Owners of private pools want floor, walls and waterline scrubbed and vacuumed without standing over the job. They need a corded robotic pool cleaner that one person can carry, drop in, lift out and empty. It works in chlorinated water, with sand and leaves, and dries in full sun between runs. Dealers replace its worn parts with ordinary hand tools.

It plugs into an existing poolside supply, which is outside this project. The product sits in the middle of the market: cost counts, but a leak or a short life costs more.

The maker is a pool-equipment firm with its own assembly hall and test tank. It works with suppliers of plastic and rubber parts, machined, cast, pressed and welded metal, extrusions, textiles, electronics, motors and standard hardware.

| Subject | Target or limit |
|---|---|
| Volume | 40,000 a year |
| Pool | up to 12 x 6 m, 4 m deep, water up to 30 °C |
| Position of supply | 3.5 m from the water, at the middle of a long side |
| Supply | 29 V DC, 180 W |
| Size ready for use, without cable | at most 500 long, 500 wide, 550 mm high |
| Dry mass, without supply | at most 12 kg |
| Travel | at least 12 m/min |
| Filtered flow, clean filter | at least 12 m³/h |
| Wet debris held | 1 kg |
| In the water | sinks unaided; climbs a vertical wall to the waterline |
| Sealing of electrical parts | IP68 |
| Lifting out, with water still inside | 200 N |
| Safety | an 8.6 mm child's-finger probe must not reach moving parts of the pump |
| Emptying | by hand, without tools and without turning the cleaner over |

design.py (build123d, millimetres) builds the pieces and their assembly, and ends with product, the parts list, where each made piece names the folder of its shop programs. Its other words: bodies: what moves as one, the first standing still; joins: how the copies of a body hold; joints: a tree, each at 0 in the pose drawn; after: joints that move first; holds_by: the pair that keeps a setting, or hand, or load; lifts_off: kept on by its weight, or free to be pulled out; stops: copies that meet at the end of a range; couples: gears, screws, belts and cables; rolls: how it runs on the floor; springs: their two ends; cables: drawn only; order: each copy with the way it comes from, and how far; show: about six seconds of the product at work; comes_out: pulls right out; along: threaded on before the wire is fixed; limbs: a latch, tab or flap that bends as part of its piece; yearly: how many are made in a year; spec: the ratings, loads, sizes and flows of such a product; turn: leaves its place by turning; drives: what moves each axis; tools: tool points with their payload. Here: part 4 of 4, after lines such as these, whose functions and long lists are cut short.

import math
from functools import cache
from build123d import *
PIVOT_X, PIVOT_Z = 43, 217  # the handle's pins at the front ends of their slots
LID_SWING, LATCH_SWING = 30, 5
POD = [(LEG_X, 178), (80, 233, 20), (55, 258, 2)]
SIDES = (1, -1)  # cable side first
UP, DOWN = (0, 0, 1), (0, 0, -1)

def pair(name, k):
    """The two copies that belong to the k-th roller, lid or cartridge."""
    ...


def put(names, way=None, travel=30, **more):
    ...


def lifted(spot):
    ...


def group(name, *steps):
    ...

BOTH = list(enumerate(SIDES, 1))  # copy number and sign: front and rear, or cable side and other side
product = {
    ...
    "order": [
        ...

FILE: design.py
        *[step for k, _ in BOTH for step in (
            group(f"roller {k}", put(f"Roller coupling-{k}"), *[step for h, s in zip((2 * k - 1, 2 * k), SIDES) for step in (
                group(f"roller half {h}", put(f"Roller tube-{h}"), put(f"Brush mat-{h}", in_place="wound"), put(f"Climbing ring-{h}", (0, s, 0), 75), put(f"End wheel-{h}", (0, s, 0), 25)),
                put(f"@roller half {h}", (0, s, 0), 20))]),
            put(f"Fork bush-{k}", DOWN, 60), put(f"@roller {k}", DOWN, 80), *[put(f"Roller bush-{h}", (0, s, 0), 15) for h, s in zip((2 * k - 1, 2 * k), SIDES)])],
        put("Drive adapter-1", (0, 1, 0), 60),
        *[step for k, s in BOTH for step in (
            put(f"Pulley bush-{k}", (0, s, 0), 35), put(f"Brush gear-{k}", (0, s, 0), 45), put(f"Gear washer-{k}", (0, s, 0), 15),
            group(f"pulley {k}", put(f"Drive pulley-{k}"), put([f"Pulley bearing outer-{k}", f"Pulley bearing inner-{k}"], (0, s, 0), 10)), put(f"@pulley {k}", (0, s, 0), 45),
            *[step for g in (2 * k - 1, 2 * k) for step in (
                group(f"guide {g}", put(f"Guide wheel-{g}"), put([f"Guide bearing outer-{g}", f"Guide bearing inner-{g}"], (0, s, 0), 15)), put(f"@guide {g}", (0, s, 0), 30))],
            put(f"Track-{k}", in_place="wound"),  # the endless track is stretched over its wheels
            put(pair("Side float", k), (0, s, 0), 45), put(f"Drive cover-{k}", (0, s, 0), 35), put(f"Side cover-{k}", (0, s, 0), 25),
            put(pair("Side screw", k) + pair("Post screw", k), (0, s, 0), 35))],
    ],
    "show": [
        {"move": {"drive pulley": 420, "impeller": 2160}, "seconds": 1.6, "steady": True},
        {"move": {"drive pulley": 0, "impeller": 4320, "handle.turn": 35}, "seconds": 1.6, "steady": True},
        {"move": {"handle.turn": -60, "front latch": LATCH_SWING}, "seconds": 0.9},
        {"move": {"front lid": LID_SWING}, "seconds": 0.6},
        {"move": {"front cartridge": 130}, "seconds": 0.7},
        {"move": {"front cartridge": 0}, "seconds": 0.5},
        {"move": {"front lid": 0}, "seconds": 0.5},
        {"move": {"handle.turn": 0, "front latch": 0}, "seconds": 0.6},
    ],
    "spec": {
        "grams": 10500,
        "volts": 29, "watts": 180, "ip": 68,
        "loads": [{"on": "Handle bridge-1", "newtons": 200, "way": list(UP), "at": lifted((PIVOT_X, 0, PIVOT_Z + POD[0][1]))}],  # lifted out, with water still in it
    },
}
